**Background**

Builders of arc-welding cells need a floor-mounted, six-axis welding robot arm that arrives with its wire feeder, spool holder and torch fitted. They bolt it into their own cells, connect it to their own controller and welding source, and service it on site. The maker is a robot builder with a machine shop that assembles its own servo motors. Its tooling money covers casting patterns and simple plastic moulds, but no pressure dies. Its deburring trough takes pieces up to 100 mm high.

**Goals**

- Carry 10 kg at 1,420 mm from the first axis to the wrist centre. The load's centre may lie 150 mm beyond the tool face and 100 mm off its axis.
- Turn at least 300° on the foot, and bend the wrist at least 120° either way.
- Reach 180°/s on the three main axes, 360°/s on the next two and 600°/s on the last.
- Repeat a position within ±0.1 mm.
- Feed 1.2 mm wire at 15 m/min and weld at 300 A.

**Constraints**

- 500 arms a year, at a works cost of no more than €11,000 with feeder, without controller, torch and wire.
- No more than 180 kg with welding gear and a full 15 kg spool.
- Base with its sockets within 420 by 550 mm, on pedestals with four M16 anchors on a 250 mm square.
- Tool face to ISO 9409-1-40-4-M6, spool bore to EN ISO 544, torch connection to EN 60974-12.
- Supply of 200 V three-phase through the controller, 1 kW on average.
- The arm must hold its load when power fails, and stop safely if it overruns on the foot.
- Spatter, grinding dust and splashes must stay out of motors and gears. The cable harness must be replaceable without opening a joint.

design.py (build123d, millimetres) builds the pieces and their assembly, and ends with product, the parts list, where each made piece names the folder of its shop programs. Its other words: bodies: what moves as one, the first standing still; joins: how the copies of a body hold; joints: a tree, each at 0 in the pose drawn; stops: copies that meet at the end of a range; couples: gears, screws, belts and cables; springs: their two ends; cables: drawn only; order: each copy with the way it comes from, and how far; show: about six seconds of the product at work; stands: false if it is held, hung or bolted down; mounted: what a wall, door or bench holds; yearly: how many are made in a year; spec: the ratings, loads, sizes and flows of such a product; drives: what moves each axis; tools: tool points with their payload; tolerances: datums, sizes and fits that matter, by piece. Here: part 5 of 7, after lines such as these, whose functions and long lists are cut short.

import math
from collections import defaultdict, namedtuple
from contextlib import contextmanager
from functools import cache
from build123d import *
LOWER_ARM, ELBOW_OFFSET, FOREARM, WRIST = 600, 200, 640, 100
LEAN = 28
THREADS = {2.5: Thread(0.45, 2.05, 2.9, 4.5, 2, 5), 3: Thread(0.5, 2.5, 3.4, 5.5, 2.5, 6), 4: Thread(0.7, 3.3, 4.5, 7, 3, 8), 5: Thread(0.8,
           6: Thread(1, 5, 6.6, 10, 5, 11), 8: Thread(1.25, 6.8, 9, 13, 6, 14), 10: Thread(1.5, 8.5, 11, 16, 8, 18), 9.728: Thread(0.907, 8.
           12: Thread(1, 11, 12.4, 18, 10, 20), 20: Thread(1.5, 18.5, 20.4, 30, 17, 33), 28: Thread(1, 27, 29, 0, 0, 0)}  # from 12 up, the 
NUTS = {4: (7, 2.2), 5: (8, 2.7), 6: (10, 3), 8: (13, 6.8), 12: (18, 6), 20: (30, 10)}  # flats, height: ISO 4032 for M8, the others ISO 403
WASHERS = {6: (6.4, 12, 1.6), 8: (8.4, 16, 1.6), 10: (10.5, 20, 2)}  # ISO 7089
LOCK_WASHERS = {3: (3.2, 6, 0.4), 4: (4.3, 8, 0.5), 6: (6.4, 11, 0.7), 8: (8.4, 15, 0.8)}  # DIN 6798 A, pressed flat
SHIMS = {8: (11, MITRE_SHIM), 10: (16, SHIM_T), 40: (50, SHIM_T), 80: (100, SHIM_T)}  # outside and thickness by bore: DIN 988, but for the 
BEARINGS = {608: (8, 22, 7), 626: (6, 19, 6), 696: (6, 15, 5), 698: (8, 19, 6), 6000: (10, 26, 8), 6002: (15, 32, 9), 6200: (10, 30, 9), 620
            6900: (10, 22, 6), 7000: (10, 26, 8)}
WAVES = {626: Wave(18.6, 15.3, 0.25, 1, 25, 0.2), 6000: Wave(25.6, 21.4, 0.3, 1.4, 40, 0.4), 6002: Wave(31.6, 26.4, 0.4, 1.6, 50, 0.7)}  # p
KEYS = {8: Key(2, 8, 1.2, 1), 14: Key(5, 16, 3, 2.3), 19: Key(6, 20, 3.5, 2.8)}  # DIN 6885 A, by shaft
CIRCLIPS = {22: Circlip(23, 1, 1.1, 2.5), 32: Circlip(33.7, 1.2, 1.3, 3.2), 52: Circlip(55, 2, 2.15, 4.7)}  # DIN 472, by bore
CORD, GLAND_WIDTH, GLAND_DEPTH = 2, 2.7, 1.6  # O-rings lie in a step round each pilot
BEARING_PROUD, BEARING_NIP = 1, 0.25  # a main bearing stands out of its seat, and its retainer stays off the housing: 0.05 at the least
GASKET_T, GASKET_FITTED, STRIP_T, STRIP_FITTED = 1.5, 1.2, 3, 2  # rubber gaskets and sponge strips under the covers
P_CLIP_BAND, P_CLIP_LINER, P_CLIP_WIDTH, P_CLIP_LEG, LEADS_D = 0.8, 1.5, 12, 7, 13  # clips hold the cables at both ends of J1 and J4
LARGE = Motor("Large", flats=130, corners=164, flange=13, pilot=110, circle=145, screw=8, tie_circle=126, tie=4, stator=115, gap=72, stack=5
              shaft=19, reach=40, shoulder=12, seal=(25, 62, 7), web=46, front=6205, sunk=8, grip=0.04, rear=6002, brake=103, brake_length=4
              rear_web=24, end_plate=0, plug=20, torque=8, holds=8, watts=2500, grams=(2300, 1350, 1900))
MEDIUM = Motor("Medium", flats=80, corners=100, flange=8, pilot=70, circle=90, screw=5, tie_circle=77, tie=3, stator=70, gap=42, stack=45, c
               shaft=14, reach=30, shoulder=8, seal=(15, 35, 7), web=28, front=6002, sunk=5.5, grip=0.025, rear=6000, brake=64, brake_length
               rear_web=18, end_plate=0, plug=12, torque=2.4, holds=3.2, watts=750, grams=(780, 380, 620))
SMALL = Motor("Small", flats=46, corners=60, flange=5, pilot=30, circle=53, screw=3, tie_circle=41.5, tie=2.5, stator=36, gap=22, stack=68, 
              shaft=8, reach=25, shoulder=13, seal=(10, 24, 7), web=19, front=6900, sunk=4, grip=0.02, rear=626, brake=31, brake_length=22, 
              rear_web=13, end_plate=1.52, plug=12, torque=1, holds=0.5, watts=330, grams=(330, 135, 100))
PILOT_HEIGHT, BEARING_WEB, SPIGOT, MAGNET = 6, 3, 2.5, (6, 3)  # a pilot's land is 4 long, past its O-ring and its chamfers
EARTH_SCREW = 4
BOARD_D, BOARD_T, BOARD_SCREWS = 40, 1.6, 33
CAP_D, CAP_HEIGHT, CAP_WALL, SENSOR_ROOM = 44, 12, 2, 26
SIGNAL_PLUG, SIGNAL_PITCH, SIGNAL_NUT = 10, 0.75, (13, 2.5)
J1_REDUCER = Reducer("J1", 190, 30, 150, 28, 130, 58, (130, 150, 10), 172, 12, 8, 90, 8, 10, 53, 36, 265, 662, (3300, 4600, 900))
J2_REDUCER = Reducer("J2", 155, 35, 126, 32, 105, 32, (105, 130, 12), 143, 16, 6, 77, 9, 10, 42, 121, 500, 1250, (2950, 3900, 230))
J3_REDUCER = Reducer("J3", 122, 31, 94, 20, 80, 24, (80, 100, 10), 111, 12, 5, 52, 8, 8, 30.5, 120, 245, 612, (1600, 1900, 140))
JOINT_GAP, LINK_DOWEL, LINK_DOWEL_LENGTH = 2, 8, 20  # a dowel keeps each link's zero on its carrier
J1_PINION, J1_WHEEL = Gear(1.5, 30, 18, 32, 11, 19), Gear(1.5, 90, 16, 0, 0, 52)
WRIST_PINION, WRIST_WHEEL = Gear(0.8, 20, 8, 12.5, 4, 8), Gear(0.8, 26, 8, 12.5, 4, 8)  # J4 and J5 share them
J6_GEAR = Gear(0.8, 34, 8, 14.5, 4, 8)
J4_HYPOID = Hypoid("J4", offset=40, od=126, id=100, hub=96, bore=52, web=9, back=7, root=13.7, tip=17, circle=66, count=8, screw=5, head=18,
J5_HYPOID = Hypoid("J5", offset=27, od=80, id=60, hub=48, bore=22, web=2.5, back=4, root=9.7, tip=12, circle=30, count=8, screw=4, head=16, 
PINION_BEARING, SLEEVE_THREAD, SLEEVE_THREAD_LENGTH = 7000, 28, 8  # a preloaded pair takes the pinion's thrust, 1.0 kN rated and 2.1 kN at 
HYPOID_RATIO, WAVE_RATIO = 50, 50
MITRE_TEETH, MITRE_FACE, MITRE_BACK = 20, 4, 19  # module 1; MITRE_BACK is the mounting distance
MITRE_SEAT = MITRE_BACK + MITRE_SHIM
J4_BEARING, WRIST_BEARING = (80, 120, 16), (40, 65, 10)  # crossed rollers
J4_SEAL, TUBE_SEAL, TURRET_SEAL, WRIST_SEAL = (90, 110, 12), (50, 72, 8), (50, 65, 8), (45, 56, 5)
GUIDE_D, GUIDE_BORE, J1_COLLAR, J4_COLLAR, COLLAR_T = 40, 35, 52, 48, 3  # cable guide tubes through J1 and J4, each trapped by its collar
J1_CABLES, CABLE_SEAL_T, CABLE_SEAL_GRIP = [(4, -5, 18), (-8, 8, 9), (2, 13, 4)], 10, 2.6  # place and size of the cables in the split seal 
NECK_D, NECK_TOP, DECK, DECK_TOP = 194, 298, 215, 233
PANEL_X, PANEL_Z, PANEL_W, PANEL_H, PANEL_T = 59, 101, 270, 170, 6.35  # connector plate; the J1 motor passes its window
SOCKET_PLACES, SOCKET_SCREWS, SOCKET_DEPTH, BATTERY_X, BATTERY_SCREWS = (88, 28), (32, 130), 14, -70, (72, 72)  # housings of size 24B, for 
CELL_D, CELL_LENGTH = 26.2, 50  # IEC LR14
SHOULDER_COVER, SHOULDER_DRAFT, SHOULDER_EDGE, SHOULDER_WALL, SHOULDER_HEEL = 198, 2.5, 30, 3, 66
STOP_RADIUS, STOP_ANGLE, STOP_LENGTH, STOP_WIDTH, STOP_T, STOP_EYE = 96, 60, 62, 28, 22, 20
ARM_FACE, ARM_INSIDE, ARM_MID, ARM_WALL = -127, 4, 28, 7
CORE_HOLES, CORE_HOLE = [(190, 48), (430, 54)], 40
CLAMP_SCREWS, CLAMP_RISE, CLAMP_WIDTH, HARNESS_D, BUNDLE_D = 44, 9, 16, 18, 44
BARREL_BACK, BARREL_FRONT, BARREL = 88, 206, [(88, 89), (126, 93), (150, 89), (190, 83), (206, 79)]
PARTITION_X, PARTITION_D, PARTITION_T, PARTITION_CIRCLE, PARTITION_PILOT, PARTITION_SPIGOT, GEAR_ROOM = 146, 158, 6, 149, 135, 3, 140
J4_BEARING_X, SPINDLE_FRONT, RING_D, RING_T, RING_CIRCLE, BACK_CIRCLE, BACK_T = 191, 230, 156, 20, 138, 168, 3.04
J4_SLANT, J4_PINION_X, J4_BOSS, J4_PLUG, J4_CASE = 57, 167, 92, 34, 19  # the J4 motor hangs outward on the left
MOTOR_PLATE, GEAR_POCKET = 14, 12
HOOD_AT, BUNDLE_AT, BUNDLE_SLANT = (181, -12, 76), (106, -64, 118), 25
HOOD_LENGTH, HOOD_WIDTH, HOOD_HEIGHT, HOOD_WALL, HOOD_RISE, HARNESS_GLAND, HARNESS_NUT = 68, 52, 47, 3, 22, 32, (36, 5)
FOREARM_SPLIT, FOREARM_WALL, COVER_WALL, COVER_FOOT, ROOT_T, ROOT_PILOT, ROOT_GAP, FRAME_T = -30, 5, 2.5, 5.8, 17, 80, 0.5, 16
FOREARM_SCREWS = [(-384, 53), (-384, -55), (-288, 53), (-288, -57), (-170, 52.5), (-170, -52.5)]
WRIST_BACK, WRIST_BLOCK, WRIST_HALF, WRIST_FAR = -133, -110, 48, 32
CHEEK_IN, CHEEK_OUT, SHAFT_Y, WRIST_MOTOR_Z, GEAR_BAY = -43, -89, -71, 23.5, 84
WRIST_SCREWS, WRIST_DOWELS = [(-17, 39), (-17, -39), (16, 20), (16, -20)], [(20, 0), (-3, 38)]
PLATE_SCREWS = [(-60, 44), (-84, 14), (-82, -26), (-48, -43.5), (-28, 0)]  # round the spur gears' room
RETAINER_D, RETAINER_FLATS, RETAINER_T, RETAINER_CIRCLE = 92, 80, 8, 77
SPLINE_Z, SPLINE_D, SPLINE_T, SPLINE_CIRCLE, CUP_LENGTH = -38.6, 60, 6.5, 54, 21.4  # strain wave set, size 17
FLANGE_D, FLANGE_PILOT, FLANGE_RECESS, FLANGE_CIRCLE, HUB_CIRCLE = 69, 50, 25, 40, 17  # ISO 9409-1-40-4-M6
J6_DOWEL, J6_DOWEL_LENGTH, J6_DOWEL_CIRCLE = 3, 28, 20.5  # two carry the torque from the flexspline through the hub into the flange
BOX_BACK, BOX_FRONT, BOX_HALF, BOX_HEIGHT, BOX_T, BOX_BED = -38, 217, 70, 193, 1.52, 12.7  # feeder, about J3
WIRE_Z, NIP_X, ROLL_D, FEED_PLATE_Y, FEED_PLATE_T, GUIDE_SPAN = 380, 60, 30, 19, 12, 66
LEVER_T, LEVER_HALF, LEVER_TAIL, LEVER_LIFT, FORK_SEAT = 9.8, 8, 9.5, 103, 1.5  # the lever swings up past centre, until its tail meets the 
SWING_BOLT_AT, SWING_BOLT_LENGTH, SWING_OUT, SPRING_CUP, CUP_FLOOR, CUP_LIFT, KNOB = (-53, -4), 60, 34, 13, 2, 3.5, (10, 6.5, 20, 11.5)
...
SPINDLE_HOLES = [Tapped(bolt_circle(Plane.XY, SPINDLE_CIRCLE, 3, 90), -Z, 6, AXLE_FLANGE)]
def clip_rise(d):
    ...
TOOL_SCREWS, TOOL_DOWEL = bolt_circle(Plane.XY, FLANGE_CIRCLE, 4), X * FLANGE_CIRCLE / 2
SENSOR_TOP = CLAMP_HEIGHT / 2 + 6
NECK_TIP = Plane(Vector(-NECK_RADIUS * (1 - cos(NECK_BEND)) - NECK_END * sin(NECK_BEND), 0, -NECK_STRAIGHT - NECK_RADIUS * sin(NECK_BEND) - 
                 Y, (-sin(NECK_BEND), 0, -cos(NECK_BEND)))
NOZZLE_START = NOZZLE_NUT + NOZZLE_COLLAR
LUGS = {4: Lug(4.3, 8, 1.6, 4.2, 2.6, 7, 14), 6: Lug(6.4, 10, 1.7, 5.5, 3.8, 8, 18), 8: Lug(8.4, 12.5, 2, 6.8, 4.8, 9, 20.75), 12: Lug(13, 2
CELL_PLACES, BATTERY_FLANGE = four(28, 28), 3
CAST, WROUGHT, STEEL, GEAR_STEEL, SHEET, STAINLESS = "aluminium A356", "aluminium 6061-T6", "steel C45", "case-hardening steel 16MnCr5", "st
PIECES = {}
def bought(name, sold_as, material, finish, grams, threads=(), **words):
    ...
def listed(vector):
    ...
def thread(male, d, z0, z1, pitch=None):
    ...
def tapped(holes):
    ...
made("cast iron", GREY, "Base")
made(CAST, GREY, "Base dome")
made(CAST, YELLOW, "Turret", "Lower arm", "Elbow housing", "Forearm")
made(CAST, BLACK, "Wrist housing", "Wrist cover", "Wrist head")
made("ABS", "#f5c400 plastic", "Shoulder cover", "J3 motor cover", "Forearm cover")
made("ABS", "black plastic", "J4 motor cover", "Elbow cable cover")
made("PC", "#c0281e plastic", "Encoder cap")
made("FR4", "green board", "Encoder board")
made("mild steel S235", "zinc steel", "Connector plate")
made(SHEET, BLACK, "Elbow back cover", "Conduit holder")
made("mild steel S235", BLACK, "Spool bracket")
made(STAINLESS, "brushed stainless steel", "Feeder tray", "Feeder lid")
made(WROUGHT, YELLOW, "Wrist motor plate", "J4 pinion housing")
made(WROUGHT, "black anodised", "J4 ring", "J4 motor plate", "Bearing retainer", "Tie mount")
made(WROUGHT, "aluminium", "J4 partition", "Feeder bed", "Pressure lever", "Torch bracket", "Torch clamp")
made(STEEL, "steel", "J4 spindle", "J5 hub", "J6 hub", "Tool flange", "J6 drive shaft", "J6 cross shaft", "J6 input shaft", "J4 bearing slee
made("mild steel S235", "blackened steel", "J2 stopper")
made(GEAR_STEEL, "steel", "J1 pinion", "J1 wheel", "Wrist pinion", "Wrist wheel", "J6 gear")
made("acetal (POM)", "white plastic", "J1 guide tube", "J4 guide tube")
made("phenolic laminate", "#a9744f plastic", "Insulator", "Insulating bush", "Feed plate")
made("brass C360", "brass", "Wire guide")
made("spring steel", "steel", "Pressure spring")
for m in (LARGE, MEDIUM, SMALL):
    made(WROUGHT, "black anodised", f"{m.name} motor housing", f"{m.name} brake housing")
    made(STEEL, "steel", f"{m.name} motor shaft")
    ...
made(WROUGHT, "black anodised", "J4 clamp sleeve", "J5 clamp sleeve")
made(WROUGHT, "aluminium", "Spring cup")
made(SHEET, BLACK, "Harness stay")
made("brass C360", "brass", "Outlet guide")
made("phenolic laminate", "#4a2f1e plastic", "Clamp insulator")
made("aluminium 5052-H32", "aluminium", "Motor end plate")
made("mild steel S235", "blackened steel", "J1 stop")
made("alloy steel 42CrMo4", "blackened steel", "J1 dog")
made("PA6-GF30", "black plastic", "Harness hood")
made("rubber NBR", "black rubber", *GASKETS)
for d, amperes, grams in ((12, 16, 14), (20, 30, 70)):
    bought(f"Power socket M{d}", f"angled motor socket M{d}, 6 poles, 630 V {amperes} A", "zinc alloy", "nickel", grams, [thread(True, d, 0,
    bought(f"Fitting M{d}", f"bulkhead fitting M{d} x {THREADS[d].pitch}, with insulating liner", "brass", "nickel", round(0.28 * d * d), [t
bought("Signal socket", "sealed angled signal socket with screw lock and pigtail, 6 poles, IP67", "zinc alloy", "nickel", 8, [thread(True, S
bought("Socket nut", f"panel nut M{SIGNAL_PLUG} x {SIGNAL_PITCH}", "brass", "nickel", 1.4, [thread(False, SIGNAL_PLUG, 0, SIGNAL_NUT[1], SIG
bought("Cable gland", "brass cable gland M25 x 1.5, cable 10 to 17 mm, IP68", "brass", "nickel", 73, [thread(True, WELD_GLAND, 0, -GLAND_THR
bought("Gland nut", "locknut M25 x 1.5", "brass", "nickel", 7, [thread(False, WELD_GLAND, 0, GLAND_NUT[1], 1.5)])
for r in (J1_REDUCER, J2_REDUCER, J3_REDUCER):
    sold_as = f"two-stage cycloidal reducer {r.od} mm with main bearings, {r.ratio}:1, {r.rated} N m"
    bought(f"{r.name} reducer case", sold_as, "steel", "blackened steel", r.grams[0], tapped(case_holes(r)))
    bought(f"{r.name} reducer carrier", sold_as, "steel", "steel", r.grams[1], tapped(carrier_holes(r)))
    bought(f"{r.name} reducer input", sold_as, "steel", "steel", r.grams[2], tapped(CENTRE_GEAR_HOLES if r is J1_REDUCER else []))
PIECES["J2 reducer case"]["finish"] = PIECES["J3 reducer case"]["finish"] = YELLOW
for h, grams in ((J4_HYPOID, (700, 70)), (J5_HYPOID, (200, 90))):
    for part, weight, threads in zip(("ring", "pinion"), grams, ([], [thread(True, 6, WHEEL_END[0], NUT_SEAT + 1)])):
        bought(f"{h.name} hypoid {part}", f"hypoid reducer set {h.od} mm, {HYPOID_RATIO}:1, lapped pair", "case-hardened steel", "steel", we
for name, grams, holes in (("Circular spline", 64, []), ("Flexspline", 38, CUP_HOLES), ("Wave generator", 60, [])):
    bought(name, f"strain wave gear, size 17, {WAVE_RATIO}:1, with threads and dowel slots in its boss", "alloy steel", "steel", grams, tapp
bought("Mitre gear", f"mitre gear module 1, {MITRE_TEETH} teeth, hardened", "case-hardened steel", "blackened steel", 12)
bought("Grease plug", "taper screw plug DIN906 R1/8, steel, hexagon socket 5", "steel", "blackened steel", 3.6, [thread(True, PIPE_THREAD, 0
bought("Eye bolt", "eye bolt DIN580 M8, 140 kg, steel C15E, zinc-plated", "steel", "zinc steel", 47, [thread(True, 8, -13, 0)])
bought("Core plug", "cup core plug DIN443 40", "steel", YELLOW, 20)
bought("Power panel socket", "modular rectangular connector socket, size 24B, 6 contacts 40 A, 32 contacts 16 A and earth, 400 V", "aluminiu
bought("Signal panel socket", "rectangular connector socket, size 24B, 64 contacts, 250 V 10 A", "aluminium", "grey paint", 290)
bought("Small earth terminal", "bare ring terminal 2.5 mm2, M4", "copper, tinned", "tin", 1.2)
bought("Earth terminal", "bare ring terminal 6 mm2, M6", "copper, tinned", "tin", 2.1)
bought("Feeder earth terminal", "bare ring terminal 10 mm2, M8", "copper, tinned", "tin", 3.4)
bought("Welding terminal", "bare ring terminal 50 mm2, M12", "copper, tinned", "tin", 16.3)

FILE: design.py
for d, grams in ((3, 0.06), (4, 0.14), (6, 0.3), (8, 0.7)):
    bought(f"Lock washer M{d}", f"serrated lock washer DIN 6798 A, M{d}", "spring steel", "zinc steel", grams)
for bore, grams in zip(SHIMS, (0.2, 1, 5.5, 22)):
    bought(f"Shim ring {bore}", "shim ring {} x {} x {}, steel".format(bore, *SHIMS[bore]) + ", DIN 988" * (bore > 8), "steel", "steel", grams)
bought("J1 cable seal", f"split cable seal {J1_COLLAR} x {CABLE_SEAL_T}, for cables of 18, 9 and 4 mm", "rubber NBR", "black rubber", 22)
for name, width, length, grams in (("Shoulder cover strip", SHOULDER_WALL, 700, 3), ("Forearm cover strip", COVER_WALL, 900, 4)):
    bought(name, f"self-adhesive silicone sponge strip {width} x {STRIP_T}, {length} long", "silicone foam", "black rubber", grams, flexible=True)
bought("Battery case", "battery case for four C cells, with resettable fuse 0.5 A", "ABS", "black plastic", 60)
bought("Battery lid", "lid of the battery case, with contacts", "ABS", "black plastic", 30)
bought("Battery", "alkaline battery LR14, 1.5 V", "steel", "#b87333 paint", 65)
bought("Feed motor", "wire feed worm gear motor 24 V 40 W, 200 rpm, 1.2 N m", "zinc alloy", "nickel", 620, tapped(GEARBOX_HOLES))
bought("Feed motor shaft", PIECES["Feed motor"]["bought"], "steel", "steel", 50)
bought("Shoulder screw", "shoulder screw 10 x 10, M8, ISO 7379, 12.9", "alloy steel", "blackened steel", 20.4, [thread(True, 8, -2.8, -13)])
bought("Pivot screw", "shoulder screw 5 x 6, M4, 12.9", "alloy steel", "blackened steel", 3.5, [thread(True, 4, 0, -8)])
bought("Swing bolt", f"swing bolt DIN 444 B M5 x {SWING_BOLT_LENGTH}", "steel", "zinc steel", 12, [thread(True, 5, SWING_BOLT_LENGTH - 16, SWING_BOLT_LENGTH)])
bought("Thumb screw", "knurled thumb screw M4 x 8, with collar, head 16 x 9.5", "stainless steel 303", "stainless steel", 8.4, [thread(True, 4, 0, -8)])
for d, grams in ((LEADS_D, 7), (HARNESS_D, 9)):
    bought(f"Cable clip {d}", f"rubber-lined steel cable clip {d} mm, for M5", "steel", "zinc steel", grams)
bought("Conduit nipple", "crimped end of the wire conduit", "brass", "brass", 18)
bought("Gas valve", "solenoid valve for shielding gas, 24 V 5 W", "brass", "brass", 150, tapped(VALVE_HOLES))
bought("Torch socket", "central torch socket in an insulating flange, 500 A", "brass", "black plastic", 230,
       [thread(True, CUFF_THREAD, SOCKET_T, SOCKET_T + 15, 2), thread(True, 12, STEM_SHOULDER, STEM_SHOULDER - 14)])
bought("Torch plug", "central torch plug with cuff, 500 A", "brass", "black plastic", 180, [thread(False, CUFF_THREAD, 0, 16, 2)])
bought("Spool axle", "spool hub with friction brake, for 15 kg", "steel", "zinc steel", 480, tapped(SPINDLE_HOLES))
bought("Spool hub", PIECES["Spool axle"]["bought"], "PA6", "black plastic", 200, [thread(True, 48, HUB_SEAT + SPOOL_WIDTH - 2, HUB_SEAT + SPOOL_WIDTH + 16, 3)])
bought("Spool nut", "spool hub nut M48 x 3", "PA6", "black plastic", 35, [thread(False, 48, 0, 16, 3)])
bought("Wire spool", "spool D270 of welding wire 1.2 mm", "PS", "white plastic", 15000, prop=True)
bought("Cable tie", "cable tie 4.8 x 300, nylon, 220 N", "PA66", "white plastic", 2, flexible=True)
bought("Bundle clip", f"lined pipe clamp {BUNDLE_D} mm with M8 stud", "steel", "zinc steel", 90, [thread(True, 8, 0, -9)])
bought("Harness gland", f"split cable gland M{HARNESS_GLAND} x 1.5, for a cable of {HARNESS_D} mm with its plugs on, IP54", "PA66", "black plastic", 28, [thread(True, HARNESS_GLAND, 0, -10, 1.5)])
bought("Harness gland nut", f"split locknut M{HARNESS_GLAND} x 1.5", "PA66", "black plastic", 2, [thread(False, HARNESS_GLAND, 0, HARNESS_NUT[1], 1.5)])
bought("Shock sensor", "robot torch body with shock sensor and boot, 350 A", "aluminium", "black plastic", 650, [thread(False, 20, SENSOR_TOP, SENSOR_TOP - 14)])
bought("Cable nut", "torch cable terminal M20", "brass", "brass", 190, [thread(True, 20, 0, -12), thread(True, 24, 22, 36, 1.5)])
bought("Hose cuff", f"hose cuff {HOSE_D} mm", "PA66", "black plastic", 40, [thread(False, 24, 0, 14, 1.5)])
bought("Torch neck", f"swan neck {NECK_BEND} degrees, 350 A", "copper", "black plastic", 240, [{**thread(True, 12, 0, 0), "from": listed(NECK_TIP.origin), "to": listed(NECK_TIP.offset(10).origin)}])
bought("Contact tip", "tip holder with contact tip 1.2 mm", "copper", "copper", 95, [thread(False, 12, 0, 12), thread(True, 12, NOZZLE_NUT, NOZZLE_START + NOZZLE_THREAD)])
bought("Nozzle insulator", "nozzle insulator for a 350 A torch", "glass-filled thermoset", "black plastic", 4, [thread(False, 12, -NOZZLE_COLLAR, NOZZLE_THREAD), thread(True, 17, 0, NOZZLE_THREAD, 1)])
bought("Gas nozzle", "conical gas nozzle 12 mm", "copper", "chrome", 70, [thread(False, 17, 0, NOZZLE_THREAD, 1)])


# ================================================================ assembly, in its order
PLACES, BODIES, JOINS, ORDER = defaultdict(list), defaultdict(list), [], []
JOINTS, STOPS, COUPLES, DRIVES, CABLES, MOTORS, CLIPS, ENDS = [], [], [], [], [], {}, {}, {}
HERE, FLIP = Location(), Rot(180, 0, 0)


def located(where):
    """A height, a point or a plane as a location."""
    if isinstance(where, (int, float)):
        return Pos(0, 0, where)
    return where.location if isinstance(where, Plane) else Location(where)


def dimensions(size):
    return "x".join(map(str, size))


class Bench:
    """Puts pieces together. Places and ways are given in its own frame, and what is put joins its body."""

    def __init__(self, place, body, steps):
        self.place, self.body, self.steps = place, body, steps

    def at(self, where=HERE, body=None):
        return Bench(self.place * located(where), body or self.body, self.steps)

    def point(self, p=ORIGIN):
        return (self.place * Location(Vector(p))).position

    def way(self, direction=Z):
        return self.point(direction) - self.point()

    def lay(self, name, where=HERE, body=None):
        PLACES[name].append(self.place * located(where))
        BODIES[body or self.body].append(f"{name}-{len(PLACES[name])}")
        return BODIES[body or self.body][-1]

    def step(self, copies, way=Z, travel=250, **words):
        move = {"in_place": way} if isinstance(way, str) else {"path": [listed(self.way(w)) for w in way]} if isinstance(way, list) else {"from": listed(self.way(way)), "travel": travel}
        self.steps.append({"put": copies, **(move if self.steps else {}), **words})
        return copies

    def put(self, name, where=HERE, way=Z, travel=250, **joins):
        copy = self.step([self.lay(name, where)], way, travel)[0]
        JOINS.extend([copy, other, kind] for kind, other in joins.items())
        return copy

    @contextmanager
    def group(self, name, way=Z, travel=250, **words):
        aside = Bench(self.place, self.body, [])
        yield aside
        self.steps.append({"group": name, "steps": aside.steps})
        self.step([f"@{name}"], way, travel, **words)

    def standard(self, name, sold_as, spots, up=Z, travel=80, **joins):
        PIECES.setdefault(name, {"bought": sold_as})
        copies = self.step([self.lay(name, frame(spot, up)) for spot in spots], up, travel)
        JOINS.extend([copy, other, kind] for copy in copies for kind, other in joins.items())
        return copies

    def screws(self, d, length, spots, up=Z, kind="Screw", lock=True):
        """Thread lock also seals a thread that reaches into grease. It is kept from ABS, PC and earth contacts."""
        norm = {"Screw": "ISO4762 {} 12.9", "Button screw": "ISO7380 {}", "Bolt": "ISO4017 {}", "Set screw": "ISO4026 {}"}[kind]
        return self.standard(f"{kind} M{d}x{length}" + ", thread lock" * lock, norm.format(f"M{d}x{length}"), spots, up, max(length + 12, 40))

    def nuts(self, d, spots, up=Z, lock=True):
        return self.standard(f"Nut M{d}" + ", thread lock" * lock, f"ISO{4032 if d == 8 else 4035} M{d}" + f"x{THREADS[d].pitch}" * (d > 10), spots, up, 30)

    def washers(self, d, spots, up=Z):
        return self.standard(f"Washer M{d}", f"ISO7089 M{d}", spots, up, 30)

    def dowels(self, d, length, spots, up, hole):
        return self.standard(f"Dowel {d}x{length}", f"ISO2338 {d}x{length}", spots, up, press=hole)

    def hard_dowels(self, d, length, spots, up, hole):
        name = f"Hard dowel {d}x{length}"
        bought(name, f"hardened dowel pin {d} m6 x {length}, steel, ISO 8734", "hardened steel, 60 HRC", "ground steel", round(d * d * length / 162, 1))
        return self.standard(name, None, spots, up, press=hole)

    def screws_on_washers(self, d, length, spots, up=Z):
        """The washers spread a 12.9 screw's preload, so that cast aluminium bears it."""
        name = f"Hard washer M{d}"
        bought(name, f"hardened washer ISO 7089 M{d}, 300 HV", "hardened steel", "blackened steel", round(d ** 3 / 270, 1))
        self.standard(name, None, spots, up, 120)
        self.screws(d, length, shifted(spots, up * WASHERS[d][2]), up)

    def o_ring(self, bore, seat):
        self.standard(f"O-ring {bore}", f"ORING {bore}x{CORD}", [seat.offset(-GLAND_DEPTH / 2).origin], seat.z_dir, 250)

    def key(self, way):
        name, key = f"Key {KEYS[way.shaft].width}", KEYS[way.shaft]
        bought(name, f"parallel key DIN6885 A {key.width} x {key.width} x {key.length}, steel C45", STEEL, "steel", round(key.width ** 2 * key.length / 135, 1))
        self.put(name, keyway_plane(way), X, 60)

    def circlip(self, bore, where, way):
        groove, t, slot, width = CIRCLIPS[bore]
        bought(f"Circlip {bore}", f"bore circlip DIN 472 {bore} x {t}, groove {groove} x {slot}", "spring steel", "blackened steel", round(bore * t * width / 55, 1), flexible=True)
        self.put(f"Circlip {bore}", where, way, 100)

    def seal(self, size, where, way, housing):
        name = f"Shaft seal {dimensions(size)}"
        bought(name, "rotary shaft seal {} x {} x {}, type A, nbr".format(*size), "rubber", "black rubber", round((size[1] ** 2 - size[0] ** 2) * size[2] / 600))
        self.put(name, where, way, press=housing)  # its rim is made oversize, and drawn as fitted

    def grommet(self, where, wall):
        bought("Grommet 22", "rubber grommet {} x {}, {} mm panel".format(*GROMMET), "rubber", "black rubber", 2.2, flexible=True)
        self.at(where).put("Grommet 22", travel=40, snap=wall)

    def gasket(self, name):
        """Lays a gasket on its seat, and gives the place of what squeezes it."""
        self.put(name)
        return self.at(GASKET_FITTED)

    def split_grommet(self, hole, panel, leads, wall):
        """It is closed round the leads after their plugs have passed the hole, and seals and grips them."""
        name = f"Split grommet {hole}x{len(leads)}"
        bought(name, f"split sealing grommet for a {hole} mm hole, {len(leads)} cables, {panel} mm panel, IP54", "rubber NBR", "black rubber", hole / 5, flexible=True)
        self.put(name, travel=40, snap=wall)

    def clip(self, d, length=10):
        """Screws a cable clip on, and gives the middle of its loop."""
        self.put(f"Cable clip {d}", travel=40)
        self.screws(5, length, [clip_screw(d) + Z * 2 * P_CLIP_BAND])
        return self.at(clip_rise(d))

    def earth(self, terminal="Earth terminal", d=6, length=10, kind="Bolt"):
        """Bolts a terminal down, and gives the end of its wire."""
        lug = LUGS[d]
        self.put(terminal, travel=40)
        self.put(f"Lock washer M{d}", lug.t, travel=30)
        self.screws(d, length, [Z * (lug.t + LOCK_WASHERS[d][2])], kind=kind, lock=False)
        return self.run((lug.end + 5, 0, lug.tube / 2), (lug.end, 0, lug.tube / 2))

    def small_earth(self, length=8):
        return self.earth("Small earth terminal", EARTH_SCREW, length, "Screw")

    def signal_socket(self, wall):
        """Nuts a socket into a wall, and gives the end of its lead."""
        self.put("Signal socket", travel=30)
        self.put("Socket nut", Pos(0, 0, -wall) * FLIP, -Z, 30)
        return self.outlet(SIGNAL_PLUG)

    def outlet(self, plug):
        return self.run((plug + 3, 0, plug / 2 + 2), (plug, 0, plug / 2 + 2))

    def bearing(self, size, z, way, outer, inner):
        """Outer and inner are each a body and the copy that the ring is pressed to; None if it is clamped, or slides."""
        names = [f"Bearing {size} {ring} ring" for ring in ("outer", "inner")]
        if size == PINION_BEARING:
            for name, grams in zip(names, (13, 6)):
                bought(name, "angular contact ball bearing 7000 A, {} x {} x {}, matched back to back with preload".format(*BEARINGS[size]), "bearing steel", "steel", grams)
        elif size in BEARINGS:
            PIECES.update({name: {"bought": f"BEARING {size}"} for name in names})
        else:
            names = [f"Roller bearing {size[0]} {ring} ring" for ring in ("outer", "inner")]
            for name, grams in zip(names, (500, 200) if size == J4_BEARING else (120, 40)):
                bought(name, "sealed crossed roller bearing {} x {} x {}".format(*size), "bearing steel", "steel", grams)
        rings = self.step([self.lay(name, z, body) for name, (body, _) in zip(names, (outer, inner))], way)
        JOINS.extend([copy, seat, "press"] for copy, (_, seat) in zip(rings, (outer, inner)) if seat)
        return rings

    def hinge(self, name, moves=None, axis=Z, **words):
        JOINTS.append({"name": name, "type": "hinge", "on": self.body, "moves": moves or name, "at": listed(self.point()), "axis": listed(self.way(axis)), **words})

    def run(self, *points):
        return [(self.body, self.point(p)) for p in points]


def couple(follows, drive, ratio, between, **words):
    COUPLES.append({"follows": follows, "drive": drive, "ratio": ratio, "between": between, **words})


def cable(d, stations, finish="black rubber"):
    """It leaves and arrives straight, and rounds its way through the points between."""
    legs = [(b - a).normalized() / (b - a).length for (_, a), (_, b) in zip(stations, stations[1:])]
    ways = [legs[0], *(a + b for a, b in zip(legs, legs[1:])), legs[-1]]
    CABLES.append({"d": d, "finish": finish, "through": [[body, listed(p), listed(way.normalized())] for (body, p), way in zip(stations, ways)]})


Fitted = namedtuple("Fitted", "stator rotor pinion power signal")

def fit_motor(bench, joint, m, pinion=None, toward=0, lead=0):
    """Builds a servo motor aside and screws it on; its pinion meets the wheel at the angle toward, and its encoder's lead leaves at the angle lead."""
    z, body, plug = stations(m), f"{joint} motor", power_seat(m)
    bench.hinge(body)
    bench.o_ring(m.pilot, frame(ORIGIN, -Z))
    with bench.group(body, -Z) as motor:
        housing = motor.put(f"{m.name} motor housing")
        stator = motor.put(f"{m.name} stator", z.stator, -Z, glue=housing)
        turning = motor.at(Rot(0, 0, toward), body)
        with turning.group(f"{joint} rotor", -Z) as core:
            shaft = core.put(f"{m.name} motor shaft")
            rotor = core.put(f"{m.name} rotor", z.stator, -Z, glue=shaft)
            core.key(Keyway(m.shaft, key_places(m)[1]))
        motor.bearing(m.front, z.bearing, Z, (bench.body, housing), (body, shaft))  # into the warmed housing, with a drift on both rings
        motor.circlip(BEARINGS[m.front][1], -m.sunk, Z)
        motor.seal(m.seal, z.seal, Z, housing)
        with motor.group(f"{joint} brake", -Z) as rear:
            rear.put(f"{m.name} brake housing")
            rear.put(f"{m.name} wave washer", z.rear_bearing - WAVES[m.rear].height)
            rear.bearing(m.rear, z.rear_bearing, Z, (bench.body, None), (body, shaft))  # it slides as the shaft warms
            rear.step([rear.lay(f"{m.name} brake", z.floor), turning.lay(f"{m.name} brake hub", z.floor)])
            rear.screws(m.brake_screw, brake_bolt(m), brake_spots(m, z.floor + brake_bolt(m) - 2 * m.brake_screw))
            rear.put(f"Power socket M{m.plug}", plug, plug.z_dir)
        heads = tie_spots(m, z.joint - 8 * m.tie)
        if m is not SMALL:  # their teeth bite through the anodising, and earth the stator's housing
            motor.step([motor.lay(f"Lock washer M{m.tie}", frame(spot, -Z)) for spot in heads], -Z, 60)
            heads = shifted(heads, Z * -LOCK_WASHERS[m.tie][2])
        motor.screws(m.tie, round(10 * m.tie), heads, -Z, lock=m is SMALL)
        earth = motor.at(earth_seat(m)).small_earth()
        turning.standard("Encoder magnet", f"MAGNET {dimensions(MAGNET)}", [Z * z.rear_bearing], -Z, glue=shaft)  # magnetised across its diameter
        encoder = motor.at(Pos(0, 0, z.board) * FLIP)
        if m.end_plate:
            encoder.put("Motor end plate", -m.end_plate)  # on liquid gasket, which is not drawn
        encoder.put("Encoder board")
        encoder.o_ring(BOARD_D, Plane.XY.offset(BOARD_T))
        with encoder.at(BOARD_T).group(f"{joint} encoder cap") as cap:
            cap.put("Encoder cap")
            signal = cap.at(Pos(0, 0, CAP_HEIGHT) * Rot(0, 0, lead)).signal_socket(CAP_WALL)
        encoder.screws(2.5, 10 if m.end_plate else 8, on(Plane.XY.offset(BOARD_T + 2.5), BOARD_HOLES), lock=False)
        turning.key(Keyway(m.shaft, key_places(m)[0]))
        if pinion and m is SMALL:
            pinion = turning.put(pinion, m.shoulder, glue=shaft)
        elif pinion:
            pinion, top = turning.put(pinion, m.shoulder), m.shoulder + J1_PINION.hub_length + J1_PINION.width
            turning.put("Pinion washer", top)
            turning.screws(6, 16, [Z * (top + 4)])
    bench.screws(m.screw, longest(m.flange + 1.7 * m.screw), bolt_circle(Plane.XY.offset(-m.flange), m.circle, 4), -Z)
    cable(1, cap.run((0, 0, CAP_HEIGHT - SIGNAL_PLUG / 2), (4, 0, 5.5), (BOARD_PLUG - 3, 0, 4.5), (BOARD_PLUG, 0, 0)))  # the socket's flat pigtail
    way = {SMALL: [(15, 3, 8), (12, 12, 6), (-12, 13, 4), (-45, 0, 2.5)], MEDIUM: [(15, 0, 8), (27, 0, 6)], LARGE: [(23, 0, 12), (36, -4, 8)]}[m]
    cable(2.5, bench.at(plug).run(*way) + earth, "green plastic")  # the earth core, out of the power lead
    MOTORS[joint] = Fitted(stator, rotor, pinion, bench.at(plug).outlet(m.plug), signal)
    return MOTORS[joint]


def fit_reducer(bench, r, case, carrier, gear, carrier_turn=0, input_turn=0):
    members = ("case", case, 0), ("carrier", carrier, carrier_turn), ("input", gear, input_turn)
    parts = bench.step([bench.lay(f"{r.name} reducer {part}", Rot(0, 0, turn), body) for part, body, turn in members])
    bench.at(body=case).seal(r.seal, Pos(0, 0, r.flange) * FLIP, Z, parts[0])
    bench.at(Rot(0, 0, carrier_turn), carrier).hard_dowels(LINK_DOWEL, LINK_DOWEL_LENGTH, [Vector(r.dowel_at, 0, carrier_top(r) - LINK_DOWEL_LENGTH / 2)], Z, parts[1])
    bench.at(body=carrier).o_ring(r.carrier - 6, Plane.XY.offset(carrier_top(r)))
    couple(gear, r.name, r.ratio if r is J1_REDUCER else -r.ratio, [parts[2], parts[1]], unit=True)  # the J2 and J3 motors point against their joints' axes


def fit_wheel(bench, body, name):
    """Its nut draws the wheel and the inner rings behind it against the shaft's shoulder."""
    turning = bench.at(body=body)
    wheel = turning.put(name, Pos(0, 0, BEARING_DEPTH) * FLIP, -Z)
    turning.nuts(6, [Z * NUT_SEAT], -Z)
    return wheel


def mesh(shaft, motor, wheel):
    """How far a wheel is turned so that a gap faces the motor, and how far the pinion, so that a tooth faces the wheel."""
    angle = math.degrees(math.atan2(motor[1] - shaft[1], motor[0] - shaft[0]))
    return Rot(0, 0, angle + 180 / wheel.teeth), angle + 180


def fit_hypoid_pinion(bench, h):
    """The pinion is wound into its ring like a screw. The shim under the ring is chosen to set their backlash."""
    body = f"{h.name} pinion"
    bench.hinge(body)
    with bench.at(body=body).group(body, [Z * -10 * h.lead, Z * -150], lead=-h.lead, at=listed(bench.point())) as cartridge:
        pinion = cartridge.put(f"{h.name} hypoid pinion")
        for k in (1, 0):
            cartridge.bearing(PINION_BEARING, pair_depth(h) + k * BEARINGS[PINION_BEARING][2], -Z, (bench.body, None), (body, pinion))
        cartridge.put(f"{h.name} bearing sleeve", pair_depth(h) - h.span, -Z)
        cartridge.bearing(6900, BEARING_DEPTH, -Z, (bench.body, None), (body, pinion))
        cartridge.key(WHEEL_KEY)
    bench.put(f"{h.name} clamp sleeve", GEAR_POCKET, -Z)  # with thread lock
    couple(body, h.name, HYPOID_RATIO, [pinion, f"{h.name} hypoid ring-1"], unit=True)  # an open pair, bought as a set
    return fit_wheel(bench, body, "Wrist wheel")


def fit_retainer(bench, name):
    bench.o_ring(WRIST_BEARING[1], Plane.XY)
    with bench.group(name) as aside:
        aside.seal(WRIST_SEAL, Pos(0, 0, RETAINER_T - 0.3) * FLIP, Z, aside.put("Bearing retainer"))
    bench.screws(3, 10, bolt_circle(Plane.XY.offset(RETAINER_T - 3.2), RETAINER_CIRCLE, 8))


def fit_cover(bench, name, spots):
    cover = bench.put(name)
    bench.screws(4, 10, on(Plane.XY.offset(2.5), spots), lock=False)
    return cover


def fit_bulkhead(bench, d, wall):
    bench.put(f"Fitting M{d}", travel=60)
    bench.nuts(d, [Z * -wall], -Z)


J1_RATIO = J1_REDUCER.ratio * J1_WHEEL.teeth / J1_PINION.teeth
WRIST_RATIO = HYPOID_RATIO * WRIST_WHEEL.teeth / WRIST_PINION.teeth


def fit_base(base):
    r, casting = J1_REDUCER, base.put("Base")
    base.seal(TUBE_SEAL, DECK_TOP - TUBE_SEAL[2] - 0.5, Z, casting)
    base.o_ring(r.body, J1_SEAT)
    with base.at(J1_SEAT).group("J1 reducer") as reducer:
        reducer.hinge("J1 gear")
        fit_reducer(reducer, r, "base", "turret", "J1 gear")
        wheel = reducer.at(WHEEL_SEAT - J1_WHEEL.width, "J1 gear")
        wheel.put("J1 wheel", way=-Z)
        wheel.screws(5, 20, bolt_circle(Plane.XY.offset(WHEEL_SUNK), WHEEL_CIRCLE, 6), -Z)
    base.screws(r.case_screw, 35, bolt_circle(J1_SEAT.offset(r.flange - r.case_screw - 1), r.case_circle, r.case_count))
    motor = fit_motor(base.at(J1_MOTOR), "J1", LARGE, "J1 pinion", 180 + 180 / J1_PINION.teeth, -90)
    couple("J1 motor", "J1 gear", -J1_RATIO / r.ratio, [motor.pinion, "J1 wheel-1"])
    base.at(J1_INLET).put("Grease plug", -1)
    base.put("J1 stop", (POST_AT.X, POST_AT.Y, 0))
    base.screws(8, 16, [POST_SCREW.offset(16).origin], POST_WAY, "Set screw")
    CLIPS["base"], CLIPS["J2"] = (base.at(seat).clip(d) for seat, d in zip(BASE_CLIPS, (HARNESS_D, LEADS_D)))
    ENDS["base"] = base.at(BASE_EARTH).earth()
    dome = base.at(DOME_SEAT).gasket("Dome gasket")
    dome.put("Base dome")
    dome.screws(6, 20, shifted(DOME_SCREWS, Z * DOME_LAND))
    dome.screws(6, 8, [DOME_VENT], kind="Bolt")
    with base.at(PANEL_SEAT).gasket("Connector plate gasket").group("connector plate") as panel:
        panel.put("Connector plate")
        for x, kind in zip(SOCKET_PLACES, ("Power", "Signal")):
            panel.put(f"{kind} panel socket", (x, 0, PANEL_T))
            panel.screws(4, 10, on(Plane.XY.offset(PANEL_T + 4), four(*SOCKET_SCREWS, x)))
        battery = panel.at((BATTERY_X, 0, PANEL_T))
        battery.put("Battery case")
        battery.step([battery.lay("Battery", (x, y, BATTERY_FLANGE - CELL_LENGTH)) for x, y in CELL_PLACES])
        battery.put("Battery lid", BATTERY_FLANGE)
        battery.screws(5, 16, on(Plane.XY.offset(BATTERY_FLANGE + 5), four(*BATTERY_SCREWS)), lock=False)
        ENDS["plate"] = panel.at(Plane(Vector(EARTH_AT), -Y, -Z)).earth(length=8)
        panel.at((*EARTH_BOLT, PANEL_T)).earth(length=8)
    base.screws(10, 10, LIFTING_EYES + FOOT_EYES, kind="Set screw")
    base.screws(5, 16, on(PANEL_SEAT.offset(GASKET_FITTED + PANEL_T), PANEL_SCREWS), Y)


def fit_turret(turret):
    with turret.group("turret") as aside:
        casting = aside.put("Turret")
        aside.seal(TURRET_SEAL, Pos(0, 0, SEAL_SEAT) * FLIP, -Z, casting)
        aside.o_ring(TURRET_SEAL[1], frame(Z * CARRIER_SEAT, -Z))
        aside.put("J1 dog", DOG_AT, -Z)
        aside.screws(6, 12, shifted(DOG_SCREWS, DOG_AT + Z * 6), -Z)
        aside.put("Eye bolt", EYE_SEAT)
        aside.at(J2_INLET).put("Grease plug", -1)
    turret.screws_on_washers(J1_REDUCER.screw, 40, J1_BOLTS)
    turret.put("J1 guide tube", Pos(0, 0, COLLAR_SEAT + COLLAR_T) * FLIP)
    turret.put("J1 cable seal", COLLAR_SEAT + COLLAR_T, press=casting)
    turret.circlip(J1_COLLAR, CABLE_SEAL_TOP, Z)
    turret.screws(8, 10, [J1_OUTLET], kind="Bolt")
    ENDS["turret"] = turret.at(TURRET_EARTH).earth()
    stay = turret.at(STAY_SEAT)
    stay.put("Harness stay")
    stay.screws(5, 12, on(Plane.XY.offset(STAY_T), STAY_SCREWS))
    CLIPS["turret"] = stay.at(STAY_CLIP).clip(HARNESS_D)
    stay.at(STAY_CLIP).nuts(5, [clip_screw(HARNESS_D) - Z * STAY_T], -Z)
    turret.o_ring(J2_REDUCER.body, J2_SEAT)


def fit_lower_arm(turret):
    j2, j3 = J2_REDUCER, J3_REDUCER
    with turret.at(ARM_FRAME, "lower arm").group("lower arm") as arm:
        casting = arm.put("Lower arm")
        for x, y in CORE_HOLES:
            arm.put("Core plug", (x, y, ARM_INSIDE), -Z, press=casting)
        with arm.at(ARM_FRAME.inverse() * J2_SEAT.location).group("J2 reducer", -Z) as reducer:
            fit_reducer(reducer, j2, "turret", "lower arm", "J2 motor", carrier_turn=90 + LEAN + 180 / j2.count)
        arm.screws(j2.screw, 70, bolt_circle(Plane.XY.offset(PILOT_HEIGHT - CARRIER_GRIP), j2.circle, j2.count, 0), -Z)
        stopper = arm.at(STOP_SEAT.offset(-STOP_T))
        stopper.put("J2 stopper", way=-Z)
        stopper.screws(6, 35, shifted(STOPPER_SCREWS, Z * 8), -Z)
        ENDS["lower arm"] = arm.at(ARM_EARTH).earth()
        for seat in ARM_OUTLETS:
            arm.at(seat).screws(8, 10, [ORIGIN], kind="Bolt")
        arm.o_ring(j3.body, ARM_J3)
        with arm.at(ARM_J3).group("J3 reducer") as reducer:
            fit_reducer(reducer, j3, "lower arm", "elbow", "J3 motor", carrier_turn=90 + LEAN, input_turn=90 + LEAN)
        arm.screws(j3.case_screw, 35, bolt_circle(ARM_J3.offset(j3.flange - j3.case_screw - 1), j3.case_circle, j3.case_count), -Z)
        for seat in map(arm.at, CLAMP_SEATS):
            mount = seat.put("Tie mount", frame(Y * CLAMP_WIDTH / 2, -Y))
            seat.screws(5, 12, bolt_circle(Plane.XY.offset(5), CLAMP_SCREWS, 2, 0))
            for side in (-1, 1):
                seat.put("Cable tie", frame(X * side * 6, X), "tied", tie=mount)
    turret.screws_on_washers(j2.case_screw, 50, shifted(J2_BOLTS, Y * -J2_BOLTS_SUNK), Y)
    fit_motor(turret.at(J2_MOTOR), "J2", LARGE, lead=180)
    shoulder = turret.at(SHOULDER_SEAT)
    with shoulder.group("shoulder cover") as aside:
        cover = aside.put("Shoulder cover")
        aside.put("Shoulder cover strip", -STRIP_FITTED, -Z, glue=cover)
    shoulder.at(SHOULDER_ENTRY).split_grommet(*J2_GROMMET, cover)
    for seat in SHOULDER_SCREWS:
        shoulder.screws(4, 10, [seat.origin], seat.z_dir, "Button screw", lock=False)


def fit_elbow(elbow):
    with elbow.group("elbow housing", Y) as aside:
        aside.put("Elbow housing")
        for port in [J3_INLET, *J4_PORTS]:
            aside.screws(6, 8, [port.origin], port.z_dir, "Bolt")
        ENDS["elbow"] = aside.at(ELBOW_EARTH).earth()
    elbow.screws_on_washers(J3_REDUCER.screw, 30, bolt_circle(J3_MOTOR.offset(J3_BOLTS_SUNK), J3_REDUCER.circle, J3_REDUCER.count), Y)
    fit_motor(elbow.at(J3_MOTOR), "J3", MEDIUM, lead=90)
    fit_cover(elbow.at(J3_COVER_SEAT).gasket("J3 cover gasket"), "J3 motor cover", J3_COVER_SCREWS)
    barrel, spindle, h = elbow.at(along_j4(0)), elbow.at(along_j4(0), "forearm"), J4_HYPOID
    barrel.bearing(J4_BEARING, J4_BEARING_X, Z, ("elbow", None), ("forearm", None))
    elbow.o_ring(J4_BEARING[1], along_j4(BARREL_FRONT + BEARING_NIP))
    with barrel.at(BARREL_FRONT + BEARING_NIP).group("J4 ring") as aside:
        aside.seal(J4_SEAL, Pos(0, 0, RING_T - 0.3) * FLIP, Z, aside.put("J4 ring"))
    barrel.screws(5, 25, bolt_circle(Plane.XY.offset(BARREL_FRONT + BEARING_NIP + RING_T - 5.5), RING_CIRCLE, 8))
    spindle.hard_dowels(5, 16, [Vector(J4_HYPOID.circle / 2, 0, SPINDLE_END - 10)], Z, spindle.put("J4 spindle"))
    spindle.put("J4 guide tube", Pos(0, 0, SPINDLE_END) * FLIP)
    spindle.o_ring(J4_COLLAR, Plane.XY.offset(SPINDLE_END))
    with elbow.at((FOREARM, 0, ELBOW_OFFSET), "forearm").group("forearm", X) as aside:
        aside.put("Forearm")
        aside.o_ring(ROOT_PILOT, frame(X * (ROOT_X - ROOT_GAP), -X))
    spindle.put("Shim ring 80", J4_GEAR_X, -Z)
    spindle.put("J4 hypoid ring", Pos(0, 0, J4_GEAR_X) * FLIP, -Z)
    spindle.screws(h.screw, 65, ring_bolts(h, Plane.XY.offset(J4_GEAR_X - h.web)), -Z)
    elbow.o_ring(PARTITION_PILOT, along_j4(PARTITION_X, -X))
    with barrel.at(Pos(0, 0, PARTITION_X) * FLIP).group("J4 partition") as aside:
        aside.seal(TUBE_SEAL, Pos(0, 0, 2 + TUBE_SEAL[2]) * FLIP, Z, aside.put("J4 partition"))
        CLIPS["elbow"] = aside.at(PARTITION_CLIP).clip(LEADS_D)
    barrel.screws(4, 12, bolt_circle(Plane.XY.offset(PARTITION_X - PARTITION_T), PARTITION_CIRCLE, 4), -Z)
    elbow.o_ring(J4_PLUG, J4_DRIVE)
    drive = elbow.at(J4_DRIVE.offset(J4_CASE))
    turn, toward = mesh((0, 0), tuple(J4_MOTOR_AT), WRIST_WHEEL)
    with drive.at(FLIP).group("J4 pinion housing", -Z) as aside:
        aside.dowels(5, 16, on(Plane.XY.offset(9), J4_DOWELS), -Z, aside.put("J4 pinion housing"))
    wheel = fit_hypoid_pinion(drive.at(FLIP * turn), h)
    drive.put("J4 motor plate")  # on liquid gasket, which is not drawn
    drive.screws(5, 35, on(Plane.XY.offset(MOTOR_PLATE - 5.5), J4_SCREWS))
    motor = fit_motor(drive.at(Pos(J4_MOTOR_AT + Z * MOTOR_PLATE) * FLIP), "J4", SMALL, "Wrist pinion", toward)
    couple("J4 motor", "J4 pinion", -WRIST_RATIO / HYPOID_RATIO, [motor.pinion, wheel])
    sleeve = drive.at(MOTOR_PLATE).gasket("J4 cover gasket")
    sleeve.at(J4_ENTRY).split_grommet(*J4_GROMMET, fit_cover(sleeve, "J4 motor cover", J4_COVER_SCREWS))
    slope = elbow.at(SLOPE).gasket("Cable cover gasket")
    with slope.group("cable cover") as aside:
        aside.at(SLOPE_ENTRY).split_grommet(*SLOPE_GROMMET, aside.put("Elbow cable cover"))
        ENDS["shock sensor"] = aside.at(TOOL_SOCKET).signal_socket(2)
    slope.screws(4, 10, on(Plane.XY.offset(2.5), SLOPE_SCREWS), lock=False)
    back = elbow.at(along_j4(BARREL_BACK, -X)).gasket("Back cover gasket")
    back.put("Elbow back cover")
    back.screws(4, 12, bolt_circle(Plane.XY.offset(BACK_T), BACK_CIRCLE, 4, 0))
    hood = elbow.at(HOOD_SEAT).gasket("Hood gasket")
    with hood.group("harness hood", travel=60) as aside:
        aside.put("Harness hood")
        aside.at(HOOD_ENTRY).put("Harness gland nut", -HOOD_WALL - HARNESS_NUT[1], Y, 60)
        aside.at(HOOD_ENTRY).put("Harness gland", travel=40)
    hood.screws(4, 10, on(Plane.XY.offset(2.5), HOOD_SCREWS), lock=False)
    elbow.at(BUNDLE_CLIP).put("Bundle clip")


BUNDLE_CLIP = frame(BUNDLE_AT, -Y).location * Rot(0, 0, BUNDLE_SLANT)
J5_LINE, HALF_TOOTH = frame(ORIGIN, -Y), 180 / MITRE_TEETH


def fit_head(head):
    casting = head.put("Wrist head")
    head.screws(6, 8, [NOSE_PORT], X, "Bolt")
    head.screws(6, 8, [HEAD_INLET], Y, "Bolt")
    wave, flange = head.at(Rot(0, 0, HALF_TOOTH - 90), "J6 input"), head.at(body="flange")
    head.hinge("J6 input")
    with wave.group("J6 input", -Z) as aside:
        shaft = aside.put("J6 input shaft")
        aside.bearing(608, -MITRE_SEAT - 7, Z, ("head", casting), (aside.body, shaft))
        aside.put("Shim ring 8", -MITRE_SEAT)
        for way in INPUT_SHAFT.features:
            aside.key(way)
        driven = aside.put("Mitre gear", glue=shaft)
        aside.bearing(696, TOP_BEARING, Z, ("head", casting), (aside.body, shaft))
    head.circlip(22, -MITRE_SEAT - 8, -Z)
    _, cup, generator = head.step([head.lay("Circular spline"), flange.lay("Flexspline"), wave.lay("Wave generator")], -Z)
    JOINS.append([generator, shaft, "glue"])
    couple("J6 input", "J6", -WAVE_RATIO, [generator, cup], unit=True)
    head.screws(3, 12, bolt_circle(Plane.XY.offset(SPLINE_Z), SPLINE_CIRCLE, 8), -Z)
    with flange.group("J6 hub", -Z) as aside:
        aside.hard_dowels(J6_DOWEL, J6_DOWEL_LENGTH, j6_dowels(CUP_END + 5), -Z, aside.put("J6 hub"))
    head.bearing(WRIST_BEARING, J6_BEARING, -Z, ("head", None), ("flange", None))
    fit_retainer(head.at(NOSE_SEAT.offset(BEARING_NIP)), "J6 retainer")
    with flange.group("tool flange", -Z) as aside:
        aside.dowels(6, 12, [TOOL_DOWEL + Z * (7 - WRIST)], -Z, aside.put("Tool flange"))
    flange.screws(4, 35, bolt_circle(FLANGE_SEAT.offset(-RECESS_DEPTH), HUB_CIRCLE, 6), -Z)
    head.hinge("J6 cross shaft", axis=Y)
    with head.at(J5_LINE).group("J5 hub") as aside:
        hub, cross = aside.put("J5 hub"), aside.at(body="J6 cross shaft")
        aside.dowels(4, 12, ring_dowels(Plane.XY.offset(HUB_START + 6)), -Z, hub)
        with cross.group(cross.body, -Z) as spindle:
            shaft = spindle.put("J6 cross shaft")
            spindle.bearing(698, HUB_START, Z, ("head", hub), (cross.body, shaft))
        aside.bearing(698, CROSS_SEAT - 6, Z, ("head", hub), (cross.body, shaft))  # a flat ram bears on both rings, and the anvil backs hub and shaft
        aside.o_ring(WRIST_SEAL[0] - 6, frame(Z * HUB_START, -Z))
        cross.put("Shim ring 8", MITRE_BACK, -Z)
        cross.put("Shim ring 8", CROSS_SEAT)
        for way in CROSS_SHAFT.features:
            cross.key(way)
        aside.dowels(4, 12, ring_dowels(Plane.XY.offset(HUB_END - 7)), Z, hub)
        couple(cross.body, "J6 input", -1, [cross.put("Mitre gear", FLIP, -Z, glue=shaft), driven])
        return cross.put("Mitre gear", -SHAFT_Y, glue=shaft)

def fit_wrist(forearm):
    j5_turn, j5_toward = mesh(J5_SHAFT, J5_MOTOR_AT, WRIST_WHEEL)
    j6_turn, j6_toward = mesh(J6_SHAFT, J6_MOTOR_AT, J6_GEAR)
    with forearm.group("wrist", X) as wrist:
        housing, rear = wrist.put("Wrist housing"), wrist.at(WRIST_SEAT)
        wrist.at(J5_LINE).bearing(WRIST_BEARING, J5_INNER, -Z, ("forearm", None), ("head", None))
        fit_retainer(wrist.at(J5_SEAT.offset(BEARING_NIP)), "J5 retainer")
        with wrist.at(body="head").group("head", Y) as head:
            bevel_wheel = fit_head(head)
        hub = wrist.at(J5_LINE, "head")
        hub.put("Shim ring 40", J5_OUTER)
        hub.put("J5 hypoid ring", J5_GEAR_Z)
        hub.screws(J5_HYPOID.screw, 35, ring_bolts(J5_HYPOID, Plane.XY.offset(J5_GEAR_Z + J5_HYPOID.web)))
        j5_wheel = fit_hypoid_pinion(rear.at(Pos(*J5_SHAFT) * j5_turn), J5_HYPOID)
        line, body = rear.at(Pos(*J6_SHAFT) * j6_turn * Rot(0, 0, 6 * 360 / J6_GEAR.teeth)), "J6 drive shaft"  # six teeth on, its mitre gear meshes too
        line.hinge(body)
        bevel, = wrist.step([line.lay("Mitre gear", -WRIST_BACK, body)], -Y)
        couple(body, "J6 cross shaft", 1, [bevel, bevel_wheel])  # J5 rolls this pair too, so the J6 motor turns with J5
        with line.at(body=body).group(body, -Z) as aside:
            shaft = aside.put(body, glue=bevel)
            aside.bearing(6800, FLOATING_BEARING, Z, ("forearm", None), (body, shaft))
            aside.bearing(6900, BEARING_DEPTH, -Z, ("forearm", housing), (body, shaft))
            aside.put("Shim ring 8", -WRIST_BACK - MITRE_SEAT)
            for way in DRIVE_SHAFT.features:
                aside.key(way)
        line.circlip(22, BEARING_DEPTH - CIRCLIPS[22].t, -Z)
        j6_wheel = fit_wheel(line, body, "J6 gear")
        for port in J5_PORTS:
            wrist.at(port).put("Grease plug")
        rear.dowels(5, 28, on(Plane.XY.offset(7), WRIST_DOWELS), -Z, housing)
        rear.put("Wrist motor plate", -MOTOR_PLATE, -Z)  # on liquid gasket, which is not drawn
        rear.screws(3, 16, on(Plane.XY.offset(5 - MOTOR_PLATE), PLATE_SCREWS), -Z)
        ENDS["wrist"] = rear.at(Plane((*WRIST_EARTH, -MOTOR_PLATE), Y, -Z)).small_earth(25)  # its screw earths the plate and the housing
        motor = fit_motor(rear.at((*J5_MOTOR_AT, -MOTOR_PLATE)), "J5", SMALL, "Wrist pinion", j5_toward, 40)
        couple("J5 motor", "J5 pinion", -WRIST_RATIO / HYPOID_RATIO, [motor.pinion, j5_wheel])
        motor = fit_motor(rear.at((*J6_MOTOR_AT, -MOTOR_PLATE)), "J6", SMALL, "J6 gear", j6_toward, -35)
        couple("J6 motor", body, -1, [motor.pinion, j6_wheel])
    forearm.screws(5, 45, on(WRIST_SEAT.offset(21), WRIST_SCREWS), X)
    cheek = forearm.at(CHEEK_SEAT)
    cheek.o_ring(GEAR_BAY, Plane.XY)
    cheek.put("Wrist cover")
    cheek.screws(3, 8, shifted(CHEEK_SCREWS, Z * 2.5))
    CLIPS["forearm"] = forearm.at(FOREARM_CLIP).clip(LEADS_D)
    ENDS["forearm"] = forearm.at(FOREARM_EARTH).small_earth(10)
    with forearm.at(COVER_SEAT).group("forearm cover") as aside:
        aside.put("Forearm cover strip", way=-Z, glue=aside.put("Forearm cover"))
    forearm.screws(3, 10, on(COVER_SEAT.offset(2.5), FOREARM_SCREWS), -Y, lock=False)


FITTING_SEATS = [Plane((x, -BOX_HALF, FITTING_Z), Z, -Y) for x in (*(x for x, _ in FITTINGS), WELD_GLAND_X)]
INLET_SEAT, VALVE_SEAT, SOCKET_SEAT = frame((BOX_BACK, 0, INLET_Z), -X), frame((BOX_BACK + BOX_T, 0, VALVE_Z), X), frame((BOX_FRONT, 0, WIRE_Z), X)
NIPPLE_SEAT = frame((NIP_X - GUIDE_SPAN / 2 - GUIDE_HALF, 0, WIRE_Z), -X)
CUP_FOOT = Vector(SWING_AT.X, PIVOT_AT.Y + LEVER_HALF - FORK_SEAT, SWING_Z)
SPRING_FOOT, LUG_SEAT = CUP_FOOT + Y * CUP_FLOOR, Plane(SOCKET_SEAT.offset(STEM_SHOULDER).origin, (0, -cos(16), -sin(16)), -X)


def fit_feed_mechanism(face):
    roll = face.at(ROLL_AT, "feed roll")
    face.put("Feed plate", -FEED_PLATE_T)
    face.at(ROLL_AT).hinge("wire feed", roll.body)
    face.step([face.lay("Feed motor", ROLL_AT - Z * FEED_PLATE_T), roll.lay("Feed motor shaft", -FEED_PLATE_T)], -Z)
    face.screws(4, 12, shifted(on(Plane.XY.offset(-4.5), GEARBOX_SCREWS), ROLL_AT))
    roll.put("Feed roll", FEED_PLATE_Y)
    roll.screws(4, 6, [Vector(9, 0, FEED_PLATE_Y - 10)], X, "Set screw")
    for name, side in (("Wire guide", -1), ("Outlet guide", 1)):
        guide = face.at(X * side * GUIDE_SPAN / 2)
        guide.put(name)
        guide.screws(4, 35, on(Plane.XY.offset(GUIDE_T), GUIDE_SCREWS))
    with face.at((0, PIVOT_AT.Y, LEVER_FLOAT), "pressure lever").group("pressure lever") as lever:
        arm = lever.put("Pressure lever")
        lever.hinge("pressure roll")
        tyre, _ = lever.bearing(6200, LEVER_BOSS, Z, ("pressure roll", None), (lever.body, None))
        lever.put("Shim ring 10", LEVER_BOSS + BEARINGS[6200][2])
        lever.put("Shoulder screw", LEVER_BOSS)
    face.put("Shoulder screw", PIVOT_AT)
    face.nuts(8, [PIVOT_AT + Z * (NUTS[8][1] - FEED_PLATE_T)], -Z)
    # To thread the wire, the cup is pulled up out of its seat, the tensioner is swung out of the fork, and the lever is thrown back.
    tensioner, cup = face.at(body="tensioner"), face.at(frame(CUP_FOOT, Y), "spring cup")
    face.nuts(4, [SWING_AT])
    bolt = tensioner.put("Swing bolt", Plane(SWING_AT + Z * SWING_Z, X, Y), -X)
    face.put("Pivot screw", SWING_AT + Z * NUTS[4][1])
    stop, = face.dowels(4, 16, [SWING_STOP - Z * 8], Z, "Feed plate-1")
    thimble = cup.put("Spring cup")
    tensioner.put("Pressure spring", frame(SPRING_FOOT, Y), Y)
    knob, = tensioner.standard("Knurled nut", "DIN466 M5", [SPRING_FOOT + Y * SPRING_FITTED], Y)
    face.at(SWING_AT + Z * SWING_Z).hinge("tensioner", range=[0, SWING_OUT], after={cup.body: CUP_LIFT}, holds_by=[thimble, arm])
    tensioner.at(CUP_FOOT).hinge(cup.body, axis=Y, type="slide", range=[0, CUP_LIFT])
    face.at(PIVOT_AT).hinge(lever.body, axis=-Z, range=[0, LEVER_LIFT], after={cup.body: CUP_LIFT, "tensioner": SWING_OUT}, holds_by=[thimble, arm])
    STOPS.extend({"joint": joint, "at": at, "between": pair} for joint, at, pair in (
        (lever.body, 0, [tyre, "Feed roll-1"]),  # in use it lies on the wire, which keeps the rolls 0.15 apart
        (lever.body, LEVER_LIFT, [arm, "Outlet guide-1"]), ("tensioner", 0, [bolt, arm]), ("tensioner", SWING_OUT, [bolt, stop]), (cup.body, 0, [thimble, arm]), (cup.body, CUP_LIFT, [thimble, knob])))
